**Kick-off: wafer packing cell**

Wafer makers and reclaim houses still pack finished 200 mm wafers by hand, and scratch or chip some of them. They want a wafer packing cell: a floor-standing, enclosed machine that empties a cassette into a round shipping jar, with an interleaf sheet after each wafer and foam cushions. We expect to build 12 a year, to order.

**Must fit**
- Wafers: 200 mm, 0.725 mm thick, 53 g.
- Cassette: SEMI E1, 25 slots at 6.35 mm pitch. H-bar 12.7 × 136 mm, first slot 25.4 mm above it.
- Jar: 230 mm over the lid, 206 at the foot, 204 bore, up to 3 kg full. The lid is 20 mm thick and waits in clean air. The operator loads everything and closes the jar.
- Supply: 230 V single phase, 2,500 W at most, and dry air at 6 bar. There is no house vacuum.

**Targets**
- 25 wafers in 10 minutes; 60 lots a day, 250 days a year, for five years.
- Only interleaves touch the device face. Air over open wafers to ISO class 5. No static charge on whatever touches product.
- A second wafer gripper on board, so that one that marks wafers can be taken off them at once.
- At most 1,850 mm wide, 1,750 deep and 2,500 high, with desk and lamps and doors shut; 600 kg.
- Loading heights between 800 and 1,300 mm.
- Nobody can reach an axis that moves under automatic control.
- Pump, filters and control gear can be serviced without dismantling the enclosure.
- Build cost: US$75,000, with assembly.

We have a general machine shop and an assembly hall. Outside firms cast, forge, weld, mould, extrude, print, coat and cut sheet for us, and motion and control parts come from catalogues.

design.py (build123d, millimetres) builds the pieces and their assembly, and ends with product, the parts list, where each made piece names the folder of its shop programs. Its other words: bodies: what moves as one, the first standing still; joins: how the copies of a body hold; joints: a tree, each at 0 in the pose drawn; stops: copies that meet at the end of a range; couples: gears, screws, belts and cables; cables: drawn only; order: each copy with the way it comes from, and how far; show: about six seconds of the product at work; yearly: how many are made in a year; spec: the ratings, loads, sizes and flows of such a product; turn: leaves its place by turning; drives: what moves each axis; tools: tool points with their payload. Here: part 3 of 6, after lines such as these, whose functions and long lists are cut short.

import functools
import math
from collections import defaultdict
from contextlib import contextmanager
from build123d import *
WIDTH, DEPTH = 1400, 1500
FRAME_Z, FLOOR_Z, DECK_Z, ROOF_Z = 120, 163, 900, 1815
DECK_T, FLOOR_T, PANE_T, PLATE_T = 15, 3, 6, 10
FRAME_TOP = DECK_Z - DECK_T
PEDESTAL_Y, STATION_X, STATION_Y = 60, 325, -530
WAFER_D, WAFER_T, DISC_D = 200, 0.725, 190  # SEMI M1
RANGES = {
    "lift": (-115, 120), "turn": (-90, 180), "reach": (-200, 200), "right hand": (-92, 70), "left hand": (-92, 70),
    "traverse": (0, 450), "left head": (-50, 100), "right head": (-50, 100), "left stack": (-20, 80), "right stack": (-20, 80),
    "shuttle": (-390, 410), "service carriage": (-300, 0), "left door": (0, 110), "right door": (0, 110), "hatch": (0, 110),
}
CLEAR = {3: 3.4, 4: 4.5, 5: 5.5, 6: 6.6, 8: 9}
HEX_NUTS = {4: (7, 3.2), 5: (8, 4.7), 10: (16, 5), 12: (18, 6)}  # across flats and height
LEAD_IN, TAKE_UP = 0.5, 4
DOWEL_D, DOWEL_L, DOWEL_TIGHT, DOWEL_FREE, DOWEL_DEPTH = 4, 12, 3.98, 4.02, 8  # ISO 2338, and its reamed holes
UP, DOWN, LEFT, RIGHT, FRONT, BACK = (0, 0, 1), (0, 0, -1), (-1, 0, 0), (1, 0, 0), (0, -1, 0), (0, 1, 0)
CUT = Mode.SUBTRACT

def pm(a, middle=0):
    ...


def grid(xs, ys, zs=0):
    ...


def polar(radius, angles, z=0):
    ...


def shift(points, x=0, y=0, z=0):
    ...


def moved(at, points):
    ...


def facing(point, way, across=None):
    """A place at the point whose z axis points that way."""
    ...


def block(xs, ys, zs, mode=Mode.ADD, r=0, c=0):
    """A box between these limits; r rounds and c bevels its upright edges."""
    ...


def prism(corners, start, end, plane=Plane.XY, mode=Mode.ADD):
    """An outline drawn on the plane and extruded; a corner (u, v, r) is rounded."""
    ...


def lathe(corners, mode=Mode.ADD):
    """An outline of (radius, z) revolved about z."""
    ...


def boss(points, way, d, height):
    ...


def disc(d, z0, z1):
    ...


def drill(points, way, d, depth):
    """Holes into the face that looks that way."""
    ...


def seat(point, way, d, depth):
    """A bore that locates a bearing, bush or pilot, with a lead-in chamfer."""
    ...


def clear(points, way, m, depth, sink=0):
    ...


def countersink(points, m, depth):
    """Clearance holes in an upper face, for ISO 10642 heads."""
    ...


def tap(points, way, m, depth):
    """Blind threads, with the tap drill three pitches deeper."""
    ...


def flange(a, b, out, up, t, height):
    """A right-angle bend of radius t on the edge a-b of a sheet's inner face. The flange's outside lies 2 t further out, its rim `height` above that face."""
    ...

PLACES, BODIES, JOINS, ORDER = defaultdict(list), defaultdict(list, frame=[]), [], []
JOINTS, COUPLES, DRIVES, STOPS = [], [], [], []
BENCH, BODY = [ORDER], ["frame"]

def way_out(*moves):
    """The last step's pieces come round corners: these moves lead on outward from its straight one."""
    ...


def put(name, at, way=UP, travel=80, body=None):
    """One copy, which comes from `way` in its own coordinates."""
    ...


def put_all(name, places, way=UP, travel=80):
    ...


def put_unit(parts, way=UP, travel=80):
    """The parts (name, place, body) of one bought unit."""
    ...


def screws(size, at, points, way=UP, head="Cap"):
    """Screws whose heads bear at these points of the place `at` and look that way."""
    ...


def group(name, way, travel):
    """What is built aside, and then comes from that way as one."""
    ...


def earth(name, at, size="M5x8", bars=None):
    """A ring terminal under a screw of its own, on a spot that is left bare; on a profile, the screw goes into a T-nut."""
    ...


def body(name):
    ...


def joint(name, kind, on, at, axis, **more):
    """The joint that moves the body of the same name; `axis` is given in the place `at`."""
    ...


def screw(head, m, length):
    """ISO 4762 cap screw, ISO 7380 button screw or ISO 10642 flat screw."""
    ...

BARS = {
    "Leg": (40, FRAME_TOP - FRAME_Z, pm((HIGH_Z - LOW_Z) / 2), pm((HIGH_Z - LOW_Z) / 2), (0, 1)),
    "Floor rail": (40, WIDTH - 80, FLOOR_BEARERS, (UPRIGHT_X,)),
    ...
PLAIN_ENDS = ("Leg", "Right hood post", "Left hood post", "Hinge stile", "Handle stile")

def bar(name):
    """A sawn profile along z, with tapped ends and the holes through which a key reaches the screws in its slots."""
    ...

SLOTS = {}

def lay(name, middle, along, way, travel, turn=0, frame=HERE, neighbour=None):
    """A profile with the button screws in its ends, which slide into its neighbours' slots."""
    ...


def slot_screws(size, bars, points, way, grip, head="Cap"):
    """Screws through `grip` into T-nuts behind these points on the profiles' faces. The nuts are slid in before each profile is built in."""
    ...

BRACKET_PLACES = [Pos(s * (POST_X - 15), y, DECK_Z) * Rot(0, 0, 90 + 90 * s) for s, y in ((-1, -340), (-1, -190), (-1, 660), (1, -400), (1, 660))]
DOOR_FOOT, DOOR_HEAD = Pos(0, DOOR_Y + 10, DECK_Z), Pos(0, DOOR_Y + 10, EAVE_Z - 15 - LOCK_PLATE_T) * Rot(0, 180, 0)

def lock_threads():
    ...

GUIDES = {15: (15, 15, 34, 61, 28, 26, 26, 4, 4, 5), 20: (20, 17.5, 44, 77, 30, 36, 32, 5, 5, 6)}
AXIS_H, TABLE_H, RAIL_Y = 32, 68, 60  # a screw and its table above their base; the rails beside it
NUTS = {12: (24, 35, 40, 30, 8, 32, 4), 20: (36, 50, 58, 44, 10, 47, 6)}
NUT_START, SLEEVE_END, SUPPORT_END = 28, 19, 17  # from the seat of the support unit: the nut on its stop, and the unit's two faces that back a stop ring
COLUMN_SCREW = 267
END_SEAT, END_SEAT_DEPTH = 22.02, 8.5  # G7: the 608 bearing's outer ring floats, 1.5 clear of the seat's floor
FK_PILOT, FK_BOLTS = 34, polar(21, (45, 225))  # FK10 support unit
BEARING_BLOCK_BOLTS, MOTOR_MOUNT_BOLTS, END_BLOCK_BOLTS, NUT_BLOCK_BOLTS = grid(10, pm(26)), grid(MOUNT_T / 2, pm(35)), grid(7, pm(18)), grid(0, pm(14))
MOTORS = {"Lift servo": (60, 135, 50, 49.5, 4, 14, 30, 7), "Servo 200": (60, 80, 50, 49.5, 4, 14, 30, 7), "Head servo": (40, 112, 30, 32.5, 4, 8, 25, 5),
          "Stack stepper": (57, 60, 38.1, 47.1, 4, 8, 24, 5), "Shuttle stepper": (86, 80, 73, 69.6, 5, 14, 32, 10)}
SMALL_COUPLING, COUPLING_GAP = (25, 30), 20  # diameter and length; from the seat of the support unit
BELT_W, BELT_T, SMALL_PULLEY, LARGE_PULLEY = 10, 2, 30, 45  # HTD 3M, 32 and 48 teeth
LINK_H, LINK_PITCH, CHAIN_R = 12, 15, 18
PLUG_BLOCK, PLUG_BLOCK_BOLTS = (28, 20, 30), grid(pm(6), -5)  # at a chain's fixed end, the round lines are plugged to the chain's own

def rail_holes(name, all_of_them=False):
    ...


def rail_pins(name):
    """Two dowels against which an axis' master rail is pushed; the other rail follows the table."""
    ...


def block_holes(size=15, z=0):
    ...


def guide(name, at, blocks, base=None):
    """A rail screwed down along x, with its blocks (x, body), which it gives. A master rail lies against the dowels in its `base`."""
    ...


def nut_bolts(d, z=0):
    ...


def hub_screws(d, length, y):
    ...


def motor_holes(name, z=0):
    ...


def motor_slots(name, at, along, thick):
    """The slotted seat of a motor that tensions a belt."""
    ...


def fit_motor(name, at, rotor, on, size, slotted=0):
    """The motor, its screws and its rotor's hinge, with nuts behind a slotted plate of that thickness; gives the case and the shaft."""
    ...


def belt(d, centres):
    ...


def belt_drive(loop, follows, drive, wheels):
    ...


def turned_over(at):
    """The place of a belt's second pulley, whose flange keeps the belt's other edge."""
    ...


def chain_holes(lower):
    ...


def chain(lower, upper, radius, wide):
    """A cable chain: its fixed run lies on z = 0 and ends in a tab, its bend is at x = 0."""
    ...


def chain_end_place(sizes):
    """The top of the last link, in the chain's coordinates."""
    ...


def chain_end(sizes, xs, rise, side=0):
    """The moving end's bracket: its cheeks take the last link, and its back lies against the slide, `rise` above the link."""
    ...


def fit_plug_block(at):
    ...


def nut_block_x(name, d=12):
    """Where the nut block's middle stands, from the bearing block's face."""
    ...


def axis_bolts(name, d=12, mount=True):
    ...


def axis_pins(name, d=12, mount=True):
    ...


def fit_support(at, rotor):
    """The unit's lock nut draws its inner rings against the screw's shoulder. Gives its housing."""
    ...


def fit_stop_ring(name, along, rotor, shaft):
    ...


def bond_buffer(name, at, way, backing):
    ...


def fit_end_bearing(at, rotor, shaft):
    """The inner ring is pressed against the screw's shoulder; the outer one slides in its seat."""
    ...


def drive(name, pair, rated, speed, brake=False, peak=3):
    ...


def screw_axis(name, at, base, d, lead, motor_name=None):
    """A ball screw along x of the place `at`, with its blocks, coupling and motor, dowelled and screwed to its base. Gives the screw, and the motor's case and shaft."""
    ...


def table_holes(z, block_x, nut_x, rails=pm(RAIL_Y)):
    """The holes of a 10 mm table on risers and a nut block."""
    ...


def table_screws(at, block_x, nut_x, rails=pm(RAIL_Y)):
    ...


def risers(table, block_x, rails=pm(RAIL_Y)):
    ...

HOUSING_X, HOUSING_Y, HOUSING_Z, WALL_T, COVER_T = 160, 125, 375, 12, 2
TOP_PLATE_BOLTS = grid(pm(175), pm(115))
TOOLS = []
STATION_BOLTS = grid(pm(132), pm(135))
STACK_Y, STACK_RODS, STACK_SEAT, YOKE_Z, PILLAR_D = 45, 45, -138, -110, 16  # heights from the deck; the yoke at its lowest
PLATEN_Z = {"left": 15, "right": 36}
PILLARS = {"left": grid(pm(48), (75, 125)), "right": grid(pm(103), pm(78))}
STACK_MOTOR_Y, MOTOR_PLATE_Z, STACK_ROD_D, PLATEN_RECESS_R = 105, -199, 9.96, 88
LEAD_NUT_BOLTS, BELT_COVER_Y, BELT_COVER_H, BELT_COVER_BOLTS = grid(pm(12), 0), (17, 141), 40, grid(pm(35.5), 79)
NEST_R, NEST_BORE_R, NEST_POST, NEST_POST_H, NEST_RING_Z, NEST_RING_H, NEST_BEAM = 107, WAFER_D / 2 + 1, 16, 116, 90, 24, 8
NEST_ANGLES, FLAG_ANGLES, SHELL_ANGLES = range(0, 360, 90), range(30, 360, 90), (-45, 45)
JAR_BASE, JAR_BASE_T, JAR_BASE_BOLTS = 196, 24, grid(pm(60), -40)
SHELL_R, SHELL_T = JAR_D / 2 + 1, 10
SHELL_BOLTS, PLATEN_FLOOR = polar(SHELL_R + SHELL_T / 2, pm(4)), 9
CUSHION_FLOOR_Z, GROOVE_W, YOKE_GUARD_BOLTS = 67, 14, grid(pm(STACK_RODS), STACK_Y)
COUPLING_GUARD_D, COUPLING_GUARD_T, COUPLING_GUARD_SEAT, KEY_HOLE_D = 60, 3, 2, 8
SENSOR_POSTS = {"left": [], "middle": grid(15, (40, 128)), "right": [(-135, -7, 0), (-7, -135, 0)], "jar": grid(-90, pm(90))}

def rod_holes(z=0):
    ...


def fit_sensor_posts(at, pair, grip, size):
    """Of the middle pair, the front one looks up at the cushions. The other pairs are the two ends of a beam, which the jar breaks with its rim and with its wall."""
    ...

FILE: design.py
def build_stack(side, at):
    name, rotor = side + " stack", side + " stack rotor"
    rise, plate = -RANGES[name][0], at * Pos(0, 0, STACK_SEAT)
    along, yoke = plate * Pos(0, STACK_Y, 0), at * Pos(0, STACK_Y, YOKE_Z + rise)
    with group(name, DOWN, 80):
        shaft, nut = put_unit([("Lead screw", along, rotor), ("Lead nut", yoke, name)])
        with body(name):
            bridge = put("Stack yoke", yoke, UP, 130)
            screws("M3x12", yoke, shift(LEAD_NUT_BOLTS, z=-4), DOWN)
            put_all(side.capitalize() + " stack rod", [yoke * Pos(x, 0, PLATE_T) for x in pm(STACK_RODS)])
            screws("M5x16", yoke, grid(pm(STACK_RODS), 0, 5), DOWN)
        stop = fit_stop_ring("Stack stop ring", along, rotor, shaft)
        with group(name + " plate", DOWN, 170):
            put(side.capitalize() + " stack plate", plate)
            fit_support(along, rotor)
            put("Yoke guard", plate * Pos(0, 0, PLATE_T), UP, 20)
            screws("M4x10", plate, shift(YOKE_GUARD_BOLTS, z=PLATE_T + 3), UP, "Button")
            way_out((0, 0, 130))
            if side == "left":
                pair = fit_motor("Stack stepper", plate * facing((0, STACK_MOTOR_Y, PLATE_T), DOWN), name + " motor", "frame", "M4x20", PLATE_T)
        put_all("Stack pillar", [plate * Pos(p) for p in shift(PILLARS[side], z=PLATE_T)])
        if side == "left":
            screws("M5x20", plate, PILLARS[side], DOWN)
            under = plate * facing((0, STACK_Y, -19), DOWN, BACK)
            wheels = [put("Stack pulley", under * Pos(STACK_MOTOR_Y - STACK_Y, 0, 0), UP, 35, name + " motor")]
            loop = put("Stack belt", under, UP, 25)
            wheels.append(put("Screw pulley", turned_over(under), DOWN, 25, rotor))
            put("Belt cover", plate, DOWN, 50)
            screws("M4x50", plate, shift(BELT_COVER_BOLTS, z=-BELT_COVER_H), DOWN)
            JOINS.extend([[wheels[0], pair[1], "clamp"], [wheels[1], shaft, "clamp"]])
            joint(rotor, "hinge", "frame", along, UP)
        else:
            hub = put("Small coupling", along * facing((0, 0, -COUPLING_GAP), DOWN), UP, 25, rotor)
            low = at * Pos(0, 0, MOTOR_PLATE_Z)
            put_all("Motor pillar", [low * Pos(p) for p in shift(PILLARS[side], z=PLATE_T)], DOWN, 20)
            in_line = math.degrees(math.asin(2 * hub_screws(*SMALL_COUPLING, 0)[0][0] / (COUPLING_GUARD_D - COUPLING_GUARD_T)))  # the key holes lie before the hubs' screws
            put("Coupling guard", low * Pos(0, STACK_Y, PLATE_T - COUPLING_GUARD_SEAT) * Rot(0, 0, in_line), DOWN, 60)
            put("Stack motor plate", low, DOWN, 20)
            screws("M5x80", low, PILLARS[side], DOWN)
            pair = fit_motor("Stack stepper", low * Pos(0, STACK_Y, 0), rotor, "frame", "M4x12")
            JOINS.extend([[hub, shaft, "clamp"], [hub, pair[1], "clamp"]])
        COUPLES.append({"follows": rotor, "drive": name, "ratio": -180, "between": [shaft, nut], "unit": True})
        if side == "left":
            belt_drive(loop, name + " motor", rotor, wheels)
    screws("M5x16", at, shift(PILLARS[side], z=5))
    joint(name, "slide", "frame", yoke, UP)
    STOPS.extend({"joint": name, "at": end, "between": pair_met} for end, pair_met in zip(RANGES[name], ([nut, stop], [bridge, f"{side.capitalize()} station plate-1"])))
    drive(name, pair, 200, 30, peak=2)  # 0.25 N m at 900 rpm on a self-locking 2 mm lead, 30 % efficient


def build_stations():
    for side, x in (("left", -STATION_X), ("middle", 0), ("right", STATION_X)):
        at = Pos(x, STATION_Y, DECK_Z)
        top = at * Pos(0, 0, PLATE_T)
        with group(side + " station", UP, 300):
            plate = put(side.capitalize() + " station plate", at)
            if side == "left":
                posts = [top * Rot(0, 0, a) * Pos(NEST_R + NEST_POST / 2, 0, 0) for a in NEST_ANGLES]
                put_all("Nest post", posts)
                screws("M5x16", at, polar(NEST_R + NEST_POST / 2, NEST_ANGLES, 5), DOWN)
            elif side == "middle":
                put_all("Guide flag", [top * Rot(0, 0, a) * Pos(NEST_R + 1, 0, 0) * Rot(0, 0, 90) for a in FLAG_ANGLES])
                screws("M5x16", at, polar(NEST_R + 1, FLAG_ANGLES, 5), DOWN)
            if SENSOR_POSTS[side]:
                fit_sensor_posts(top, side, 5, "M5x16")
            if side == "middle":
                floor = top * Pos(0, 0, CUSHION_FLOOR_Z) * Rot(0, 0, FLAG_ANGLES[0])
                put("Cushion floor", floor, UP, 60)
                for a in NEST_ANGLES:
                    screws("M4x25", floor * Rot(0, 0, a), [(NEST_BORE_R + 14, 0, 0)], RIGHT, "Button")
            if side in PILLARS:
                JOINS.extend([bush, plate, "press"] for bush in put_all("Rod bush", [top * Pos(p) for p in rod_holes()], UP, 20))
                build_stack(side, at)
            if side == "right":
                base = top * Pos(0, 0, JAR_BASE_T)
                with group("jar nest", UP, 40):
                    put("Jar base", top)
                    for a in SHELL_ANGLES:
                        put("Jar shell", base * Rot(0, 0, a))
                        screws("M4x20", base * Rot(0, 0, a), shift(SHELL_BOLTS, z=-10), DOWN)
                    band = base * Rot(0, 0, SHELL_ANGLES[0]) * Pos(0, 0, 29)
                    put("Shell band", band, RIGHT, 20)
                    screws("M4x12", band, [(SHELL_R + SHELL_T + 5, 0, 11)], RIGHT, "Button")
                    fit_sensor_posts(base, "jar", 10, "M5x20")
                screws("M5x20", top, shift(JAR_BASE_BOLTS, z=JAR_BASE_T - 12))
            if side in PILLARS:
                with body(side + " stack"):
                    platen = at * Pos(0, 0, PLATEN_Z[side] - RANGES[side + " stack"][0])
                    carrier = put("Platen" if side == "left" else "Jar platen", platen, UP, 120)
                    screws("M5x16", platen, rod_holes(4))
                TOOLS.append({"on": carrier, "at": tuple((platen * Pos(0, 0, 12)).position), "payload_kg": 3})
            if side == "left":
                put("Nest ring", top * Pos(0, 0, NEST_RING_Z), UP, 60)
                for post in posts:
                    screws("M4x16", post, [(NEST_POST / 2 - 5, 0, NEST_RING_Z)], RIGHT)
                for post in posts[::2]:
                    put("Barrel sensor", post * facing((NEST_POST / 2, 0, NEST_RING_Z + NEST_BEAM), RIGHT), UP, 20)
        screws("M6x16", at, shift(STATION_BOLTS, z=4))


# ================================================================ pick heads and the traverse
TRAVERSE_Y, TRAVERSE_X, TRAVERSE_RAIL_X, TRAVERSE_BLOCK_X, TRAVERSE_NUT_X = -305, (-430, 405), -340, 50, 100
TRAVERSE_SCREW_X = TRAVERSE_NUT_X - STATION_X - nut_block_x("traverse")
TRAVERSE_BOLTS = grid((-385, -70, 290, 385), pm(36))
TRAVERSE_CHAIN, TRAVERSE_CHAIN_AT, TRAVERSE_PLUGS_AT = (300, 450, CHAIN_R, 20), (215, 95), (-129, 95)
TRAVERSE_TOW = Pos(STATION_X, 0, -TABLE_H) * Pos(*TRAVERSE_CHAIN_AT, 0) * chain_end_place(TRAVERSE_CHAIN)  # from the table
TRAVERSE_TOW_BOLTS = grid(-10, pm(5), -TRAVERSE_TOW.position.Z)
COLUMN_Y, RIGHT_COLUMN_X = -335, 447
COLUMN_W, COLUMN_FRONT, COLUMN_RAIL, COLUMN_BACK = 56, -22, 45, 56  # from the screw's axis
FOOT_T, CAP_T, STOOL_H = 16, 20, 62
COLUMN_H = COLUMN_SCREW + FOOT_T
COLUMN_BOLTS, COLUMN_FRONT_BOLTS = grid(pm(15), 50.5), grid(pm(23), -14)
COLUMN_Z = {"left": DECK_Z + 2 * PLATE_T + TABLE_H, "right": DECK_Z + 25}
RIGHT_FOOT_BOLTS = grid(pm(34), pm(30, 17))
CARRIAGE_H, CARRIAGE_FRONT, CARRIAGE_BLOCK = 75, -28, 30
CARRIAGE_Z = COLUMN_H - NUT_START - NUTS[12][4] - CARRIAGE_H - RANGES["left head"][1]
ARM_Z, ARM_W, ARM_BOLTS = {"left": 1195, "right": 1205}, 80, pm(18)
ARM_REACH = COLUMN_Y + CARRIAGE_FRONT - PLATE_T / 2 - STATION_Y
HEAD_RODS, HEAD_ROD_L, HEAD_FLOOR, HEAD_SINK = grid(pm(17), pm(17)), 153, 12, 4
ROD_D, ROD_PITCH, ROD_THREAD_L, ROD_END = 10, 1.5, 24, PLATE_T + 7  # each rod passes through the arm and is locked between two thin nuts, which also level the head
EJECTOR_BOLTS = grid(pm(22), 120)
CLEAT, CLEAT_ARM_BOLTS, CLEAT_UPRIGHT_BOLTS = 36, grid(pm(19), -21), grid(pm(7), 0, -28)  # from the corner between arm and upright
SUCTION_T, SUCTION_BOLTS, CUP_R, CUP_ANGLES, CUP_H = 6, polar(38, range(0, 360, 90)), {"left": 74, "right": 59}, range(45, 360, 90), 10
FLOAT, GUIDE_ANGLES, GUIDE_W, GUIDE_T, GUIDE_LEAD, GUIDE_BOLTS = 0.3, (50, 170, 290), 12, 5, 1, grid((78, 87), 0)  # the wafer hangs this far under the pads, by its edge on three guides
DISC_EARTH = {"left": (-4, 66, 0), "right": (-4, 80, 0)}
# The cable bracket stands behind the column, which leaves a hand its way to the left head
CABLE_BRACKET_AT, BRACKET_FEET, GUARD_BOLTS, GUARD_T = (29, 80), grid(pm(21), -19), grid(pm(12), 0, (20, 44)), 5

def make_traverse_base():
    with BuildPart() as part:
        block(TRAVERSE_X, (-72, 108), (0, PLATE_T), r=3)
        clear(shift(TRAVERSE_BOLTS, z=PLATE_T), UP, 6, PLATE_T, 6)
        drill(shift(axis_bolts("traverse"), TRAVERSE_SCREW_X), DOWN, 5, PLATE_T)
        drill(shift(axis_pins("traverse"), TRAVERSE_SCREW_X) + shift(rail_pins("Traverse rail"), TRAVERSE_RAIL_X, RAIL_Y), DOWN, DOWEL_TIGHT, PLATE_T)
        drill([p for y in pm(RAIL_Y) for p in shift(rail_holes("Traverse rail"), TRAVERSE_RAIL_X, y)], DOWN, 4, PLATE_T)
        clear(shift(chain_holes(TRAVERSE_CHAIN[0]), *TRAVERSE_CHAIN_AT), DOWN, 3, PLATE_T, 4)
        drill(shift(PLUG_BLOCK_BOLTS, *TRAVERSE_PLUGS_AT), DOWN, 3, PLATE_T)
    return part.part


def make_traverse_chain():
    return chain(*TRAVERSE_CHAIN)


def make_traverse_chain_end():
    with BuildPart() as part:
        chain_end(TRAVERSE_CHAIN, (-20, 20), TRAVERSE_TOW_BOLTS[0][2])
        drill(TRAVERSE_TOW_BOLTS, UP, 3, 10)
    return part.part


def make_traverse_table():
    with BuildPart() as part:
        prism([(-30, -80, 3), (125, -80, 3), (125, 80, 3), (92, 80, 5), (92, 107, 3), (68, 107, 3), (68, 80, 5), (-30, 80, 3)], 0, PLATE_T)
        clear(moved(TRAVERSE_TOW, TRAVERSE_TOW_BOLTS), DOWN, 3, PLATE_T)
        clear(shift(COLUMN_FRONT_BOLTS, y=COLUMN_Y - TRAVERSE_Y), DOWN, 4, PLATE_T, 6)
        table_holes(PLATE_T, TRAVERSE_BLOCK_X, TRAVERSE_NUT_X)
        clear(shift(COLUMN_BOLTS, y=COLUMN_Y - TRAVERSE_Y), DOWN, 5, PLATE_T, 6)
        drill(shift(BRACKET_FEET, *CABLE_BRACKET_AT), DOWN, 4, PLATE_T)
    return part.part


def make_cable_bracket():
    with BuildPart() as part:
        block(pm(29), (-3, 0), (6, 75))
        flange((-29, -3, 6), (29, -3, 6), DOWN, FRONT, 3, 24)
        clear(shift(BRACKET_FEET, z=3), UP, 4, 3)
        clear(shift(GUARD_BOLTS, y=-3), FRONT, 4, 3)
    return part.part


def make_cable_guard():
    """The head's lines are tied to its back, and loop from its top to the head."""
    with BuildPart() as part:
        prism([(-42, 60), (-29, 60), (-29, 8), (29, 8), (29, 293, 34), (-42, 293, 34)], -GUARD_T, 0, Plane.XZ)
        clear(GUARD_BOLTS, FRONT, 4, GUARD_T)
        drill(grid((-20, -6, 8), 0, (208, 224, 240)), FRONT, 5.5, GUARD_T)
    return part.part


def make_terminal_block():
    with BuildPart() as part:
        block(pm(24), (-10, 0), (10, 54), c=1)
        drill(shift(GUARD_BOLTS, y=-10), FRONT, CLEAR[4], 10)
    return part.part


def make_right_column_base():
    high = COLUMN_Z["right"] - DECK_Z
    with BuildPart() as part:
        block(pm(42), (COLUMN_FRONT - 2, COLUMN_BACK + 2), (0, high), c=3)
        clear(COLUMN_BOLTS, DOWN, 5, high, 11)
        clear(COLUMN_FRONT_BOLTS, DOWN, 4, high, 11)
        clear(shift(RIGHT_FOOT_BOLTS, z=high), UP, 6, high, 12)
    return part.part


def column_plate(thick, sink=0):
    block(pm(COLUMN_W / 2), (COLUMN_FRONT, COLUMN_BACK), (0, thick), c=1)
    clear(COLUMN_BOLTS, DOWN, 5, thick)
    clear(shift(COLUMN_FRONT_BOLTS, z=thick), UP, 4, thick, sink)


def make_column_foot():
    with BuildPart() as part:
        column_plate(FOOT_T)
        seat((0, 0, FOOT_T), UP, END_SEAT, END_SEAT_DEPTH)
        drill([(0, 0, 0)], DOWN, 18, FOOT_T)
    return part.part


def make_column_cap():
    with BuildPart() as part:
        column_plate(CAP_T, 6)
        seat((0, 0, CAP_T), UP, FK_PILOT, CAP_T)
        drill(moved(facing((0, 0, 0), DOWN), FK_BOLTS), DOWN, 4, CAP_T)
    return part.part


def column_rail_place():
    return facing((0, COLUMN_RAIL, 18), FRONT, UP)


def make_column():
    top = COLUMN_H - CAP_T
    with BuildPart() as part:
        block(pm(COLUMN_W / 2), (COLUMN_FRONT, COLUMN_BACK), (FOOT_T, top))
        block(pm(19), (COLUMN_FRONT, COLUMN_RAIL), (FOOT_T, top), CUT)
        drill(moved(column_rail_place(), rail_holes("Column rail")), FRONT, 4, COLUMN_BACK - COLUMN_RAIL)
        tap(shift(COLUMN_BOLTS, z=FOOT_T), DOWN, 5, 13)
        tap(shift(COLUMN_BOLTS, z=top), UP, 5, 13)
        tap(shift(COLUMN_FRONT_BOLTS, z=FOOT_T), DOWN, 4, 13)
        tap(shift(COLUMN_FRONT_BOLTS, z=top), UP, 4, 13)
    return part.part


def make_motor_stool():
    with BuildPart() as part:
        prism([(COLUMN_FRONT, 0), (COLUMN_BACK, 0), (COLUMN_BACK, 20), (28, 20), (28, STOOL_H), (COLUMN_FRONT, STOOL_H)], -COLUMN_W / 2, COLUMN_W / 2, Plane.YZ)
        prism([(-21.5, -1), (21.5, -1), (21.5, STOOL_H - 8, 6.5), (-21.5, STOOL_H - 8, 6.5)], -21.5, -COLUMN_FRONT, Plane.XZ, CUT)
        seat((0, 0, STOOL_H), UP, MOTORS["Head servo"][2], 10)
        drill(moved(facing((0, 0, STOOL_H), DOWN), motor_holes("Head servo")), UP, 4, 14)
        clear(COLUMN_BOLTS, DOWN, 5, 20)
    return part.part


def carriage_holes(y):
    return moved(facing((0, y, CARRIAGE_BLOCK), FRONT, UP), block_holes())


def make_head_carriage():
    back = COLUMN_RAIL - GUIDES[15][4]
    with BuildPart() as part:
        block(pm(18), (CARRIAGE_FRONT, back), (0, CARRIAGE_H))
        seat((0, 0, CARRIAGE_H), UP, NUTS[12][0], 27.5)
        drill([(0, 0, 0)], DOWN, 14, CARRIAGE_H)
        tap(moved(facing((0, 0, CARRIAGE_H), DOWN, BACK), nut_bolts(12)), UP, 4, 14)
        clear(carriage_holes(CARRIAGE_FRONT), FRONT, 4, back - CARRIAGE_FRONT)
    return part.part


def head_upright(side, outline, arm_x):
    """Its back lies on the carriage, whose lower end is z = 0."""
    with BuildPart() as part:
        prism(outline, 0, PLATE_T, Plane.XZ)
        clear(carriage_holes(-PLATE_T), FRONT, 4, PLATE_T, 4)
        tap(grid([arm_x + x for x in ARM_BOLTS], -PLATE_T / 2, upright_height(side)), UP, 5, 13)
        drill(shift(CLEAT_UPRIGHT_BOLTS, arm_x, z=upright_height(side)), BACK, 5, PLATE_T)
    return part.part


def upright_height(side):
    return ARM_Z[side] - COLUMN_Z[side] - CARRIAGE_Z


def make_left_upright():
    high = upright_height("left")
    return head_upright("left", [(-25, 0), (25, 0), (25, high), (-25, high)], 0)


def make_right_upright():
    high, x = upright_height("right"), STATION_X - RIGHT_COLUMN_X
    return head_upright("right", [(-25, 0), (25, 0), (25, high - 20), (x + 30, high - 20, 6), (x + 30, high), (x - 30, high), (x - 30, high - 70), (-25, high - 70, 8)], x)


def make_head_arm():
    with BuildPart() as part:
        block(pm(ARM_W / 2), (-40, ARM_REACH + PLATE_T / 2), (0, PLATE_T), c=2)
        drill(HEAD_RODS, DOWN, ROD_D + 0.5, PLATE_T)
        clear(grid(ARM_BOLTS, ARM_REACH, PLATE_T), UP, 5, PLATE_T)
        drill(EJECTOR_BOLTS, DOWN, 4, PLATE_T)
        drill(shift(CLEAT_ARM_BOLTS, y=ARM_REACH - PLATE_T / 2), DOWN, 5, PLATE_T)
    return part.part


def make_arm_cleat():
    """It braces the corner between arm and upright against the head's thrust"""
    with BuildPart() as part:
        block(pm(25), (-CLEAT, 0), (-CLEAT, 0), c=1)
        clear(CLEAT_ARM_BOLTS, UP, 5, CLEAT)
        clear(CLEAT_UPRIGHT_BOLTS, BACK, 5, CLEAT)
    return part.part


def make_head_rod():
    """A tube that leads vacuum or air from the fitting to the disc. Its upper end is threaded M10."""
    r, top = ROD_D / 2, HEAD_ROD_L + ROD_END
    with BuildPart() as part:
        lathe([(2, 0), (r - LEAD_IN, 0), (r, LEAD_IN), (r, top - 0.8), (r - 0.8, top), (2, top)])
        tap([(0, 0, 0)], DOWN, 5, 10)
        tap([(0, 0, top)], UP, 5, 10)
    return part.part


def rod_pockets(top, floor):
    drill(shift(HEAD_RODS, z=top), UP, 10.2, top - floor)
    clear(HEAD_RODS, DOWN, 5, floor)
    drill(HEAD_RODS, DOWN, 10.2, HEAD_SINK)
    tap(SUCTION_BOLTS, DOWN, 4, 12)


def make_interleaf_head():
    with BuildPart() as part:
        disc(DISC_D, 0, 10)
        block(pm(48), pm(48), (10, 34), r=3)
        block(pm(30), pm(30), (34, 48), r=8)
        block(pm(5), pm(31), (40, 48), CUT)
        drill(grid(pm(39), pm(39), 34), UP, 7, 6)
        x, y, _ = DISC_EARTH["left"]
        block((x - 10, x + 34), pm(10, y), (0, 10), CUT, r=7)  # the disc's earth lug lies in it
        rod_pockets(48, HEAD_FLOOR)
    return part.part


def suction_plate(d, side, tapped=()):
    """It closes the head's underside; a channel leads from each rod out to a cup or pad. Its earth lug's seat is left bare."""
    inner = math.hypot(*HEAD_RODS[0])
    with BuildPart() as part:
        disc(d, -SUCTION_T, 0)
        with BuildSketch():
            with PolarLocations((inner + CUP_R[side]) / 2, len(CUP_ANGLES), CUP_ANGLES[0]):
                SlotCenterToCenter(CUP_R[side] - inner, 8)
        extrude(amount=-2, mode=CUT)
        drill(polar(CUP_R[side], CUP_ANGLES) + [DISC_EARTH[side]], UP, 5, SUCTION_T)
        clear(SUCTION_BOLTS, UP, 4, SUCTION_T)
        if tapped:
            drill(tapped, UP, 3, SUCTION_T)
    return part.part


def make_wafer_disc():
    return suction_plate(DISC_D, "right", [p for a in GUIDE_ANGLES for p in moved(Rot(0, 0, a), GUIDE_BOLTS)])


def make_interleaf_disc():
    return suction_plate(DISC_D - 20, "left")


def make_vented_screw():
    with BuildPart() as part:
        add(screw("Button", 5, 16))
        drill([(0, 0, -16)], DOWN, 2.2, 20)
    return part.part


def make_wafer_head():
    with BuildPart() as part:
        with BuildSketch() as outline:
            Circle(68)
            with PolarLocations(68, 1, GUIDE_ANGLES[-1]):  # a rib over the front guide
                RectangleRounded(24, GUIDE_W + 2, 3)
            fillet([v for v in outline.vertices() if abs(math.hypot(v.X, v.Y) - 68) < 0.01 and v.Y < -1], 6)
        extrude(amount=26)
        with BuildSketch(Plane.XY.offset(26)) as crown:
            RectangleRounded(58, 58, 8)
            with Locations(polar(40, (30, 150))):
                Circle(22)
            fillet([v for v in crown.vertices() if abs(math.hypot(abs(v.X) - polar(40, (30,))[0][0], v.Y - 20) - 22) < 0.01 and abs(v.X) < 30], 5)
        extrude(amount=10)
        drill(polar(54, (270,), 26), UP, 18, 10)
        drill(polar(56, (215, 325), 26), UP, 7, 8)
        rod_pockets(36, HEAD_FLOOR)
    return part.part


def make_vacuum_cup():
    """A 20 mm bellows cup on an M5 stem; the bellows gives the head its float."""
    with BuildPart() as part:
        lathe([(1.2, 4), (2.5, 4), (2.5, 0), (5, 0), (5, -2), (9, -4), (6, -6), (10, -CUP_H), (9, -CUP_H), (1.2, -6)])
    return part.part


def make_bernoulli_pad():
    """Air swirls in its chamber and leaves through the gap over the wafer, which it lifts without touching."""
    with BuildPart() as part:
        lathe([(1.2, 4), (2.5, 4), (2.5, 0), (9.5, 0), (10, -0.5), (10, -CUP_H), (7, -CUP_H), (6, 1 - CUP_H), (6, -6), (1.2, -6)])
    return part.part


def make_edge_guide():
    """Its bevel meets only the wafer's edge: it centres the wafer and keeps it off the pads. The three pass into a jar's bore of 204. x = 0 is the head's axis, z = 0 the disc's underside."""
    tip_x, tip_z, heel = WAFER_D / 2 + GUIDE_LEAD, -CUP_H - FLOAT - GUIDE_LEAD, GUIDE_BOLTS[0][0] - 5
    with BuildPart() as part:
        prism([(heel, 0), (heel, -GUIDE_T), (tip_x + tip_z + GUIDE_T, -GUIDE_T, 10), (tip_x, tip_z), (tip_x + 0.3, tip_z), (tip_x + 0.3, 0)], -GUIDE_W / 2, GUIDE_W / 2, Plane.XZ)
        clear(GUIDE_BOLTS, UP, 3, GUIDE_T)
    return part.part


def make_head_valve():
    with BuildPart() as part:
        block(pm(28), pm(12, 120), (0, 5))
        block(pm(16), (95, 150), (0, 26), c=2)
        clear(shift(EJECTOR_BOLTS, z=5), UP, 4, 5)
    return part.part


def build_column(side, at):
    """The column with its screw and motor; `at` is the screw's axis under the foot."""
    name, rotor, on = side + " head", side + " head rotor", BODY[-1]
    along, carriage = at * facing((0, 0, COLUMN_H), DOWN), at * Pos(0, 0, CARRIAGE_Z)
    nut_at = carriage * facing((0, 0, CARRIAGE_H + NUTS[12][4]), DOWN, BACK)
    put("Column", at)
    guide("Column rail", at * column_rail_place(), [(CARRIAGE_Z + CARRIAGE_BLOCK - 18, name)])
    with group(name + " screw", FRONT, 90):
        shaft, nut = put_unit([("Head screw", along, rotor), ("Ball nut 12", nut_at, name)])
        with body(name):
            slider = put("Head carriage", carriage, DOWN, 160)
            screws("M4x20", nut_at, nut_bolts(12), DOWN)
        near = fit_stop_ring("Stop ring 12", along, rotor, shaft)
        fit_end_bearing(along * Pos(0, 0, COLUMN_SCREW), rotor, shaft)
    with group(name + " foot", DOWN, 20):
        far = bond_buffer("End buffer", at * Pos(0, 0, FOOT_T), UP, put("Column foot", at))
    put("Column cap", at * Pos(0, 0, COLUMN_H - CAP_T), UP, 70)
    screws("M4x25", at, shift(COLUMN_FRONT_BOLTS, z=COLUMN_H - 6))
    fit_support(along, rotor)
    hub = put("Small coupling", along * facing((0, 0, -COUPLING_GAP), DOWN), UP, 25, rotor)
    stool = at * Pos(0, 0, COLUMN_H)
    put("Motor stool", stool)
    screws("M5x50", stool, shift(COLUMN_BOLTS, z=20))
    pair = fit_motor("Head servo", along * Pos(0, 0, -STOOL_H), rotor, on, "M4x12")
    JOINS.extend([[hub, shaft, "clamp"], [hub, pair[1], "clamp"]])
    joint(name, "slide", on, carriage, UP)
    COUPLES.append({"follows": rotor, "drive": name, "ratio": 72, "between": [shaft, nut], "unit": True})
    STOPS.extend({"joint": name, "at": end, "between": met} for end, met in zip(RANGES[name], ([slider, far], [nut, near])))
    drive(name, pair, 350, 200, True)  # 0.32 N m on a 5 mm lead


def banjo_places(arm):
    """The ports look to the rear, the front ones past their neighbours."""
    return [arm * Pos(x, y, ROD_END) * Rot(0, 0, -90 - (math.copysign(40, x) if y < 0 else 0)) for x, y, _ in HEAD_RODS]


def cup_z(side):
    return ARM_Z[side] - HEAD_ROD_L - HEAD_FLOOR - SUCTION_T - CUP_H


def build_head(side, column, x):
    name, arm = side + " head", Pos(x, STATION_Y, ARM_Z[side])
    low, cleat = arm * Pos(0, 0, -HEAD_ROD_L - HEAD_FLOOR), arm * Pos(0, ARM_REACH - PLATE_T / 2, 0)
    with body(name):
        upright = column * Pos(0, CARRIAGE_FRONT, CARRIAGE_Z)
        put(side.capitalize() + " upright", upright, FRONT, 30)
        screws("M4x55", upright, carriage_holes(4 - PLATE_T), FRONT)
        with group(name, UP, 60):
            put("Interleaf head" if side == "left" else "Wafer head", low)
            put_all("Head rod", [low * Pos(p) for p in shift(HEAD_RODS, z=HEAD_FLOOR)])
            put_all("Vented screw", [low * facing(p, DOWN) for p in shift(HEAD_RODS, z=HEAD_SINK)], UP, 25)
            tool = put("Interleaf disc" if side == "left" else "Wafer disc", low, DOWN, 20)
            screws("M4x16", low, shift(SUCTION_BOLTS, z=-SUCTION_T), DOWN, "Button")
            earth(name, low * Pos(DISC_EARTH[side]))
            put_all("Vacuum cup" if side == "left" else "Bernoulli pad", [low * Pos(p) for p in polar(CUP_R[side], CUP_ANGLES, -SUCTION_T)], DOWN, 15)
            for at in [low * Pos(0, 0, -SUCTION_T) * Rot(0, 0, a) for a in GUIDE_ANGLES if side == "right"]:
                put("Edge guide", at, DOWN, 15)
                screws("M3x10", at, shift(GUIDE_BOLTS, z=-GUIDE_T), DOWN, "Button")
            put_all("Hex nut M10", [arm * Pos(p) for p in shift(HEAD_RODS, z=-HEX_NUTS[ROD_D][1])], UP, 30)
            put("Head arm", arm)
            put_all("Hex nut M10", [arm * Pos(p) for p in shift(HEAD_RODS, z=PLATE_T)], UP, 15)
            put("Arm cleat", cleat, DOWN, 20)
            screws("M5x45", cleat, shift(CLEAT_ARM_BOLTS, z=-CLEAT), DOWN)
            put_all("Banjo fitting", banjo_places(arm), UP, 20)
            put("Head valve" if side == "left" else "Air valve", arm * Pos(0, 0, PLATE_T))
            screws("M4x12", arm, shift(EJECTOR_BOLTS, z=PLATE_T + 5))
        screws("M5x20", arm, grid(ARM_BOLTS, ARM_REACH, PLATE_T))
        screws("M5x45", cleat, shift(CLEAT_UPRIGHT_BOLTS, y=-CLEAT), FRONT)
    TOOLS.append({"on": tool, "at": (x, STATION_Y, cup_z(side)), "payload_kg": 0.5})


def build_heads():
    base = Pos(0, TRAVERSE_Y, DECK_Z)
    top, table = base * Pos(0, 0, PLATE_T), base * Pos(-STATION_X, 0, PLATE_T + TABLE_H)
    with group("traverse base", UP, 40):
        plate = put("Traverse base", base)
        fit_plug_block(top * Pos(*TRAVERSE_PLUGS_AT, 0))
        links = top * Pos(*TRAVERSE_CHAIN_AT, 0)
        put("Traverse chain", links)
        screws("M3x10", links, shift(chain_holes(TRAVERSE_CHAIN[0]), z=4 - PLATE_T), DOWN)
    screws("M6x16", base, shift(TRAVERSE_BOLTS, z=4))
    for y in pm(RAIL_Y):
        guide("Traverse rail", top * Pos(TRAVERSE_RAIL_X, y, 0), [(TRAVERSE_BLOCK_X - STATION_X - TRAVERSE_RAIL_X, "traverse")], y > 0 and plate)
    _, pair = screw_axis("traverse", top * Pos(TRAVERSE_SCREW_X, 0, 0), plate, 12, 10, "Servo 200")
    drive("traverse", pair, 350, 500)
    left, right = Pos(-STATION_X, COLUMN_Y, COLUMN_Z["left"]), Pos(RIGHT_COLUMN_X, COLUMN_Y, COLUMN_Z["right"])
    with body("traverse"):
        risers(table, TRAVERSE_BLOCK_X)
        with group("left column", UP, 60):
            build_column("left", left)
            put("Traverse table", table, DOWN, 20)
            screws("M5x30", left, shift(COLUMN_BOLTS, z=-4), DOWN)
            screws("M4x30", left, shift(COLUMN_FRONT_BOLTS, z=-4), DOWN)
            put("Traverse chain end", table * TRAVERSE_TOW, DOWN, 20)
            screws("M3x16", table * TRAVERSE_TOW, shift(TRAVERSE_TOW_BOLTS, z=PLATE_T))
        table_screws(table, TRAVERSE_BLOCK_X, TRAVERSE_NUT_X)
        bracket = table * Pos(*CABLE_BRACKET_AT, PLATE_T)
        with group("cable guard", UP, 60):
            put("Cable guard", bracket)
            put("Cable bracket", bracket, FRONT, 20)
            put("Terminal block", bracket * Pos(0, -3, 0), FRONT, 20)
            screws("M4x25", bracket, shift(GUARD_BOLTS, y=-13), FRONT, "Button")
            put_all("Hex nut M4", [bracket * facing(p, BACK) for p in shift(GUARD_BOLTS, y=GUARD_T)], UP, 15)
        screws("M4x12", bracket, shift(BRACKET_FEET, z=3))
    build_head("left", left, -STATION_X)
    foot = Pos(RIGHT_COLUMN_X, COLUMN_Y, DECK_Z)
    with group("right column", UP, 60):
        build_column("right", right)
        put("Right column base", foot, DOWN, 20)
        screws("M5x40", right, shift(COLUMN_BOLTS, z=-14), DOWN)
        screws("M4x40", right, shift(COLUMN_FRONT_BOLTS, z=-14), DOWN)
    screws("M6x25", foot, shift(RIGHT_FOOT_BOLTS, z=13))
    build_head("right", right, STATION_X)


# ================================================================ cassette stand
# The operator sets the lot's own cassette on the stand, H-bar down and open toward the pedestal: SEMI E1, 200 mm, 25 slots. Like the jar, it is no part of the cell
SLOT_PITCH, SLOT_COUNT, FIRST_SLOT, H_BAR_W, H_BAR_L = 6.35, 25, 25.4, 12.7, 136  # the first slot's middle above the H-bar's face; the bar between the cassette's rails
STAND_AT, STAND_W, STAND_FOOT_H, STAND_CHEEK_H, STAND_TOP_T = Pos(-495, PEDESTAL_Y, DECK_Z), 190, 45, 190, 15
STAND_CHEEK_Y, STAND_CHEEK_T, STAND_RIB_W, STAND_RIB_H = 97, 50, 32, 10
STAND_H = STAND_FOOT_H + STAND_CHEEK_H + STAND_TOP_T
STAND_BOLTS, STAND_FOOT_BOLTS = grid(pm(70), STAND_CHEEK_T / 2), grid(pm(20), STAND_CHEEK_T / 2)
CASSETTE_X, PEG_D, PEG_L, PEG_PLAY = -20, 10, 10, 0.2  # the middle of the wafers and of the H-bar, from the stand's; the pegs of the H-bar's nest
PEGS = grid(pm((H_BAR_W + PEG_D + PEG_PLAY) / 2, CASSETTE_X), pm((H_BAR_L - PEG_D - PEG_PLAY) / 2))  # one in each corner between the bar and the rails
CASSETTE_SENSOR = (CASSETTE_X, 128, 0)  # its beam passes under a cassette that is not seated


def make_stand_foot():
    with BuildPart() as part:
        block(pm(88), (5, STAND_CHEEK_T - 5), (0, STAND_FOOT_H), c=2)
        clear(STAND_BOLTS, DOWN, 5, STAND_FOOT_H, 6)
        tap(STAND_FOOT_BOLTS, DOWN, 6, 18)
    return part.part


def make_cassette_peg():
    """Its cone finds the H-bar from 3.5 aside."""
    with BuildPart() as part:
        lathe([(0, PEG_L), (1.5, PEG_L), (PEG_D / 2, 3.5), (PEG_D / 2, 0), (2.5, 0), (2.5, -10), (0, -10)])
    return part.part


def make_stand_cheek():
    """y = 0 is the inner face; the outer face has two upright ribs."""
    h = STAND_W / 2
    with BuildPart() as part:
        block(pm(h), (0, STAND_CHEEK_T), (0, STAND_CHEEK_H))
        block(pm(h - STAND_RIB_W), (STAND_CHEEK_T - STAND_RIB_H, STAND_CHEEK_T), (0, STAND_CHEEK_H), CUT)
        tap(STAND_BOLTS, DOWN, 5, 13)
        tap(shift(STAND_BOLTS, z=STAND_CHEEK_H), UP, 5, 13)
    return part.part


def both_sides(points):
    return shift(points, y=STAND_CHEEK_Y) + moved(Rot(0, 0, 180), shift(points, y=STAND_CHEEK_Y))


def make_stand_top():
    h, far = STAND_W / 2, STAND_CHEEK_Y + STAND_CHEEK_T
    with BuildPart() as part:
        block(pm(h), pm(far), (-STAND_TOP_T, 0))
        for y in pm(far):
            block(pm(h - STAND_RIB_W), pm(STAND_RIB_H, y), (-STAND_TOP_T, 0), CUT, r=6)
        block(pm(20, -h), pm(H_BAR_L / 2), (-STAND_TOP_T, 0), CUT, r=10)  # room for the fingers under the cassette's back
        clear(both_sides(STAND_BOLTS), UP, 5, STAND_TOP_T, 6)
        drill(PEGS + [CASSETTE_SENSOR], UP, 5, STAND_TOP_T)
    return part.part


def build_cassette_stand():
    top = STAND_AT * Pos(0, 0, STAND_H)
    with group("cassette stand", UP, 20):
        put("Stand top", top)
        put_all("Cassette peg", [top * Pos(p) for p in PEGS], UP, 20)
        put("Beam sensor", top * Pos(CASSETTE_SENSOR) * Rot(0, 0, -90), UP, 20)
        for turn in (0, 180):
            side = STAND_AT * Rot(0, 0, turn) * Pos(0, STAND_CHEEK_Y, 0)
            put("Stand cheek", side * Pos(0, 0, STAND_FOOT_H), DOWN, 20)
            screws("M5x20", side, shift(STAND_BOLTS, z=STAND_H - 6))
            put("Stand foot", side, DOWN, 20)
            screws("M5x50", side, shift(STAND_BOLTS, z=6), DOWN)
    way_out((-300, 0, 0))
    screws("M6x30", STAND_AT, shift(both_sides(STAND_FOOT_BOLTS), z=-DECK_T), DOWN)
    way_out((0, 0, -50), (-300, 0, 0))


# ================================================================ feed track and shuttle
# The operator stands the jar's lid on edge in the shuttle's cradle, at the doors; the shuttle keeps it at the rear and brings it back when the jar is full
TRACK_X, BED_Z, BED_Y, BED_W = 593, 1056, (-610, 540), 94
TRACK = Pos(TRACK_X, 0, BED_Z)  # under the bed's middle line
SHUTTLE_SCREW_Y, TRACK_RAIL_Y, SIDE_RAIL_Y, SIDE_RAIL_T, SIDE_RAIL_H = -562, -545, (-525, 720), 25, 60
SHUTTLE_Y = SHUTTLE_SCREW_Y + nut_block_x("shuttle")
SIDE_RAIL_BOLTS, TRACK_STAND_YS, GATE_BOLTS = (-490, -170, 180, 500), (-400, 30), grid(pm(35), BED_Y[0] + PLATE_T / 2)
FEED_MOTOR = (-40, 947 - BED_Z)
FEED_BELT = (FEED_MOTOR[0], 0, FEED_MOTOR[1] + AXIS_H)  # from the screw to the motor
TRACK_FEET, TRACK_STAND_FEET, DUCT_X = grid((-66, -14), BED_Y[0] + PLATE_T / 2), (-55, -20), 12
SHUTTLE_SIDE, SHUTTLE_BOLTS = 62, pm(30)
CRADLE_BOLTS, CRADLE_FLOOR, LID_T = grid(pm(25), 0), 6, 20
BARS["Track duct"] = (40, 540, (), ())
PLAIN_ENDS += ("Track duct",)


def make_track_duct():
    return bar("Track duct")


def shuttle_screw_place():
    return facing((0, SHUTTLE_SCREW_Y, 0), DOWN, BACK)


def track_rail_place():
    return facing((0, TRACK_RAIL_Y, PLATE_T), UP, BACK)


def make_track_bed():
    with BuildPart() as part:
        block(pm(BED_W / 2), BED_Y, (0, PLATE_T))
        drill(moved(shuttle_screw_place(), axis_bolts("shuttle", mount=False)) + grid(pm((BED_W - SIDE_RAIL_T) / 2), SIDE_RAIL_BOLTS), DOWN, 5, PLATE_T)
        drill(moved(track_rail_place(), rail_holes("Track rail")), UP, 4, PLATE_T)
        drill(moved(shuttle_screw_place(), axis_pins("shuttle", mount=False)) + shift(moved(track_rail_place(), rail_pins("Track rail")), z=-PLATE_T), DOWN, DOWEL_TIGHT, PLATE_T)
        clear(GATE_BOLTS, DOWN, 5, PLATE_T)
        tap(grid(-BED_W / 2, TRACK_STAND_YS, PLATE_T / 2), LEFT, 5, 13)
    return part.part


def make_track_side():
    y0, y1 = SIDE_RAIL_Y
    with BuildPart() as part:
        prism([(y0, 0), (y1, 0, 6), (y1, SIDE_RAIL_H), (y0, SIDE_RAIL_H)], -SIDE_RAIL_T / 2, SIDE_RAIL_T / 2, Plane.YZ)
        prism([(y1 - 165, 18, 8), (y1 - 30, 18, 8), (y1 - 30, 42, 8), (y1 - 165, 42, 8)], -SIDE_RAIL_T, SIDE_RAIL_T, Plane.YZ, CUT)
        clear(grid(0, SIDE_RAIL_BOLTS, SIDE_RAIL_H), UP, 5, SIDE_RAIL_H, 18)
    return part.part


def make_track_gate():
    with BuildPart() as part:
        prism([(-47, 0), (47, 0), (47, 15), (24, 15, 3), (24, 120), (-24, 120), (-24, 15, 3), (-47, 15)], -10, 10, Plane.XZ)
        for z in (30, 72):
            prism([(-12, z, 4), (12, z, 4), (12, z + 28, 4), (-12, z + 28, 4)], -10, 10, Plane.XZ, CUT)
        clear(grid(pm(35), 0, 15), UP, 5, 15)
    return part.part


def feed_motor_place():
    return facing((FEED_MOTOR[0], 0, FEED_MOTOR[1]), BACK)


def make_track_head_plate():
    low = DECK_Z - BED_Z
    with BuildPart() as part:
        prism([(-88, low), (BED_W / 2, low), (BED_W / 2, 0), (-BED_W / 2, 0), (-88, -62)], -PLATE_T, 0, Plane.XZ)
        motor_slots("Shuttle stepper", feed_motor_place(), FEED_BELT, PLATE_T)
        tap(shift(GATE_BOLTS, y=-BED_Y[0]), UP, 5, 13)
        tap(shift(TRACK_FEET, y=-BED_Y[0], z=low), DOWN, 5, 13)
    return part.part


def make_shuttle_belt():
    return belt(SMALL_PULLEY, math.hypot(*FEED_BELT))


def make_track_stand():
    low, edge = DECK_Z - BED_Z, -BED_W / 2
    with BuildPart() as part:
        prism([(edge - 20, low), (40, low), (40, low + 25), (edge, low + 25, 6), (edge, -20, 6), (edge + 16, -20), (edge + 16, 0), (edge, 0), (edge, 12), (edge - 20, 12)], -7.5, 7.5, Plane.XZ)
        clear([(edge - 20, 0, PLATE_T / 2)], LEFT, 5, 20)
        block(pm(8, DUCT_X), pm(7.5), (low, low + 15), CUT)
        clear([(DUCT_X, 0, low)], DOWN, 5, 25)
        tap(grid(TRACK_STAND_FEET, 0, low), DOWN, 5, 13)
    return part.part


def make_shuttle_pallet():
    with BuildPart() as part:
        block(pm(45), (-SHUTTLE_SIDE - 5, 45), (0, PLATE_T), c=3)
        clear(block_holes(15, PLATE_T), UP, 4, PLATE_T, 4)
        clear(grid(SHUTTLE_BOLTS, -SHUTTLE_SIDE, PLATE_T), UP, 4, PLATE_T, 4)
        drill(CRADLE_BOLTS, DOWN, 4, PLATE_T)
    return part.part


def make_lid_cradle():
    """The lid stands between its cheeks, on the two edges of the well."""
    h = LID_T / 2 + 1
    with BuildPart() as part:
        block(pm(45), pm(h + 6), (0, 48))
        block(pm(45), pm(h), (22, 48), CUT)
        block(pm(38), pm(h), (CRADLE_FLOOR, 22), CUT, r=7)
        clear(CRADLE_BOLTS, DOWN, 4, CRADLE_FLOOR)
    return part.part


def make_shuttle_side():
    high = 2 * TABLE_H + PLATE_T
    with BuildPart() as part:
        block(pm(45), pm(5), (0, high))
        prism([(-22, 45, 8), (22, 45, 8), (22, high - 25, 8), (-22, high - 25, 8)], -5, 5, Plane.XZ, CUT)
        tap(grid(SHUTTLE_BOLTS, 0), DOWN, 4, 12)
        tap(grid(SHUTTLE_BOLTS, 0, high), UP, 4, 12)
    return part.part


def make_shuttle_link():
    with BuildPart() as part:
        block(pm(45), (-22, SHUTTLE_SIDE + 5), (0, PLATE_T), c=3)
        clear(shift(NUT_BLOCK_BOLTS, z=PLATE_T), UP, 5, PLATE_T, 5)
        clear(grid(SHUTTLE_BOLTS, SHUTTLE_SIDE, PLATE_T), UP, 4, PLATE_T, 4)
    return part.part

def build_track():
    head, under = TRACK * Pos(0, BED_Y[0], 0), TRACK * shuttle_screw_place()
    with group("feed track", UP, 300):
        bed = put("Track bed", TRACK)
        guide("Track rail", TRACK * track_rail_place(), [(SHUTTLE_Y - TRACK_RAIL_Y, "shuttle")], bed)
        for x in pm((BED_W - SIDE_RAIL_T) / 2):
            side = TRACK * Pos(x, 0, PLATE_T)
            put("Track side", side)
            screws("M5x50", side, grid(0, SIDE_RAIL_BOLTS, SIDE_RAIL_H - 18))
        shaft, _ = screw_axis("shuttle", under, bed, 12, 10)
        with body("shuttle"):
            pallet, link = TRACK * facing((0, SHUTTLE_Y, PLATE_T + TABLE_H), UP, BACK), under * Pos(nut_block_x("shuttle"), 0, TABLE_H)
            risers(pallet, 0, (0,))
            carrier = put("Shuttle pallet", pallet)
            screws("M4x50", pallet, block_holes(15, PLATE_T - 4))
            put("Lid cradle", pallet * Pos(0, 0, PLATE_T))
            screws("M4x16", pallet, shift(CRADLE_BOLTS, z=PLATE_T + CRADLE_FLOOR))
            way_out((0, 0, 40))
            put("Shuttle link", link)
            screws("M5x16", link, shift(NUT_BLOCK_BOLTS, z=5))
            put("Shuttle side", pallet * Pos(0, -SHUTTLE_SIDE, -2 * TABLE_H - PLATE_T), FRONT, 20)
            screws("M4x16", pallet, grid(SHUTTLE_BOLTS, -SHUTTLE_SIDE, PLATE_T - 4))
            screws("M4x16", link, grid(SHUTTLE_BOLTS, SHUTTLE_SIDE, PLATE_T - 4))
        TOOLS.append({"on": carrier, "at": tuple((pallet * Pos(0, 0, PLATE_T)).position), "payload_kg": 1})
        motor_at = head * feed_motor_place()
        wheel_at = TRACK * facing((0, SHUTTLE_SCREW_Y - 19, -AXIS_H), FRONT, FEED_BELT)
        screw_wheel, loop = put("Screw pulley", wheel_at, UP, 25, "shuttle rotor"), put("Shuttle belt", wheel_at, UP, 25)
        with group("feed motor", FRONT, 50):
            put("Track head plate", head)
            pair = fit_motor("Shuttle stepper", motor_at, "shuttle motor", "frame", "M5x25", PLATE_T)
            motor_wheel = put("Shuttle pulley", turned_over(wheel_at * Pos(math.hypot(*FEED_BELT), 0, 0)), UP, 25, "shuttle motor")
        belt_drive(loop, "shuttle motor", "shuttle rotor", [motor_wheel, screw_wheel])  # it runs inside the interlocked hood
        gate = head * Pos(0, PLATE_T / 2, PLATE_T)
        put("Track gate", gate)
        screws("M5x35", gate, grid(pm(35), 0, 15))
        JOINS.extend([[screw_wheel, shaft, "clamp"], [motor_wheel, pair[1], "clamp"]])
        drive("shuttle", pair, 500, 300, peak=2)  # 1 N m at 1800 rpm on a 10 mm lead
        with group("track stands", LEFT, 140):
            duct = lay("Track duct", (TRACK_X + DUCT_X, -210, DECK_Z + 45), "y", UP, 50)
            put_all("Track stand", [TRACK * Pos(0, y, 0) for y in TRACK_STAND_YS], LEFT, 130)
            slot_screws("M5x20", [duct], grid(TRACK_X + DUCT_X, TRACK_STAND_YS, DECK_Z + 25), DOWN, 10)
        screws("M5x30", TRACK, grid(-BED_W / 2 - 20, TRACK_STAND_YS, PLATE_T / 2), LEFT)
    screws("M5x25", TRACK, shift(track_feet(), z=FRAME_TOP - BED_Z), DOWN)
    way_out((0, 0, -50), (250, 0, 0))


def track_feet():
    return TRACK_FEET + grid(TRACK_STAND_FEET, TRACK_STAND_YS)


# ================================================================ deck
DECK_SCREWS = grid(pm(620), (-680, -130, 310, 450, 590)) + grid(pm(185), (-170, 600))
JUNCTION_BOXES = {"Track box": Pos(632, 130, DECK_Z), "Sensor box": Pos(303, 545, DECK_Z)}
BOX_SIZES = {"Track box": (66, 110, 75), "Sensor box": (60, 80, 35)}
DECK_GLANDS = grid(-470, -250) + grid(-130, -175) + grid(465, (-255, -705)) + grid(-648, (697, -300)) + grid(-240, -700) + grid(560, 215)
GLAND_D, DECK_EARTH = 38, (250, 400, 0)


def box_bolts(name, z=0):
    return grid(0, pm(BOX_SIZES[name][1] / 2 + 7), z)


def make_deck():
    with BuildPart() as part:
        block(pm(WIDTH / 2), pm(DEPTH / 2), (-DECK_T, 0), r=2)
        block(pm(HOUSING_X + 3), pm(HOUSING_Y + 8, PEDESTAL_Y), (-DECK_T, 0), CUT, r=3)
        block(pm(62, -STATION_X), (STATION_Y + BELT_COVER_Y[0] - 4, STATION_Y + BELT_COVER_Y[1] + 4), (-DECK_T, 0), CUT, r=3)
        block(pm(118, STATION_X), pm(93, STATION_Y), (-DECK_T, 0), CUT, r=3)
        drill(DECK_GLANDS, UP, GLAND_D, DECK_T)
        countersink(DECK_SCREWS, 6, DECK_T)
        clear(shift(both_sides(STAND_FOOT_BOLTS), STAND_AT.position.X, PEDESTAL_Y), UP, 6, DECK_T)
        clear(shift(track_feet(), TRACK_X), UP, 5, DECK_T)
        drill([p for x in (-STATION_X, 0, STATION_X) for p in shift(STATION_BOLTS, x, STATION_Y)] + shift(TOP_PLATE_BOLTS, y=PEDESTAL_Y)
              + shift(TRAVERSE_BOLTS, y=TRAVERSE_Y) + shift(RIGHT_FOOT_BOLTS, RIGHT_COLUMN_X, COLUMN_Y), UP, 6, DECK_T)
        drill([moved(at, [(21, 0, -DECK_Z)])[0] for at in BRACKET_PLACES] + [DECK_EARTH], UP, 5, DECK_T)
        drill(shift(lock_threads(), y=DOOR_FOOT.position.Y) + [p for name, at in JUNCTION_BOXES.items() for p in moved(at, box_bolts(name, -DECK_Z))], UP, 4, DECK_T)
    return part.part


def make_deck_grommet():
    r = GLAND_D / 2
    with BuildPart() as part:
        lathe([(r - 2.5, -DECK_T), (r + 0.2, -DECK_T), (r + 0.2, 0), (r + 2, 0), (r + 2, 2), (r - 2.5, 2)])
    return part.part


def junction_box(name):
    x, y, z = BOX_SIZES[name]
    with BuildPart() as part:
        block(pm(x / 2), pm(y / 2), (0, z), r=3)
        block(pm(10), pm(y / 2 + 14), (0, 3), r=3)
        clear(box_bolts(name, 3), UP, 4, 3)
    return part.part


def make_track_box():
    return junction_box("Track box")


def make_sensor_box():
    return junction_box("Sensor box")


def build_deck():
    top = Pos(0, 0, DECK_Z)
    with group("deck", UP, 80):
        deck = put("Deck", top)
        earth("deck", top * Pos(0, 0, -DECK_T) * facing(DECK_EARTH, DOWN, FRONT), "M5x12")
        JOINS.extend([sleeve, deck, "press"] for sleeve in put_all("Deck grommet", [top * Pos(p) for p in DECK_GLANDS], UP, 25))
    slot_screws("M6x25", SLOTS, shift(DECK_SCREWS, z=FRAME_TOP), UP, DECK_T, "Flat")
    for name, at in JUNCTION_BOXES.items():
        put(name, at)
        screws("M4x12", at, box_bolts(name, 3))


# ================================================================ vacuum set and service carriage
PUMP_AT, PUMP_SIZE, STRAP_XS, STRAP_W, STRAP_T, STRAP_FOOT = Pos(-315, -595, FLOOR_Z), (400, 160, 388), (-76, 113), 30, 2, 26
STRAP_BOLTS, STRAP_SEAT, STRAP_PLAY, STRAP_R = grid(0, pm(PUMP_SIZE[1] / 2 + 16)), 1.5, 0.5, 3
FILTER_AT, FILTER_BOLTS, EXHAUST_AT = Pos(-201, -312, FLOOR_Z), grid(-58, pm(45)), (-580, -545)
RECEIVER_AT, RECEIVER_D, SADDLE_YS = Pos(-480, 0, 385), 150, (-170, 43)
SADDLE_FEET, CLAMP_BOLTS, SADDLE_H = grid(pm(108), 0), grid(pm(90), 0), RECEIVER_AT.position.Z - FLOOR_Z
SERVICE_AT, SERVICE_T, SERVICE_RAILS, SERVICE_RAIL_X, SERVICE_X = Pos(-160, 420, FLOOR_Z) * Rot(0, 0, 90), 8, pm(93), -270, 200
SERVICE_BOLTS, CYLINDER_BOLTS, CYLINDER_X = grid((-260, 100), pm(110)), [(-240, -26, 0), (270, 26, 0)], (-252, 282)


def floor_threads():
    places = [(PUMP_AT * Pos(x, 0, 0), STRAP_BOLTS) for x in STRAP_XS] + [(FILTER_AT, FILTER_BOLTS), (SERVICE_AT, SERVICE_BOLTS)]
    places += [(RECEIVER_AT * Pos(0, y, -SADDLE_H), SADDLE_FEET) for y in SADDLE_YS]
    return [p for at, points in places for p in moved(at, shift(points, z=-FLOOR_Z))]


def make_vacuum_pump():
    x, y, z = PUMP_SIZE
    with BuildPart() as part:
        block(pm(x / 2), pm(y / 2), (0, z))
        fillet(part.edges().group_by(Axis.Z)[1:][0] + part.edges().group_by(Axis.Z)[-1], 3)
        for middle in STRAP_XS:
            xs, top = pm(STRAP_W / 2 + 0.2, middle), z - STRAP_SEAT
            block(xs, pm(y), (z - 10, z), CUT)
            prism([(-y / 2, z - 10), (y / 2, z - 10), (y / 2, top, 5), (-y / 2, top, 5)], *xs, Plane.YZ)
        boss([(-x / 2, -62, 55), (-x / 2, 45, 270), (-x / 2, 50, 190)], LEFT, 24, 12)
        boss([(150, y / 2, 75)], BACK, 24, 12)
    return part.part


def make_pump_strap():
    y, z, t, r = PUMP_SIZE[1] / 2 + STRAP_PLAY, PUMP_SIZE[2] - STRAP_SEAT, STRAP_T, STRAP_R
    outer = [(y + STRAP_FOOT, 0), (y + STRAP_FOOT, t), (y + t, t, r), (y + t, z + t, r + t)]
    inner = [(y, z, r), (y, 0, r + t)]
    mirrored = lambda corners: [(-c[0], *c[1:]) for c in corners[::-1]]
    with BuildPart() as part:
        prism(outer + mirrored(outer) + mirrored(inner) + inner, -STRAP_W / 2, STRAP_W / 2, Plane.YZ)
        clear(STRAP_BOLTS, DOWN, 5, t)
    return part.part


def make_vacuum_filter():
    with BuildPart() as part:
        block(pm(49), pm(72), (0, 200), r=3)
        block((-67, -40), pm(55), (0, 3), r=3)
        clear(shift(FILTER_BOLTS, z=3), UP, 5, 3)
        boss([(22, -5, 200)], UP, 16, 30)
        boss([(49, 55, 118), (49, 55, 96)], RIGHT, 16, 30)
        with BuildSketch(Plane((22, -5, 200)), *[Plane((49, 55, z), x_dir=BACK, z_dir=RIGHT) for z in (118, 96)]) as unions:
            RegularPolygon(9.5, 6, major_radius=False)
        for nut in unions.sketch.faces():
            extrude(nut, amount=8)
        boss([(49, 55, 66)], RIGHT, 14, 8)
        boss([(57, 55, 66)], RIGHT, 28, 22)  # the regulator's knob
    return part.part
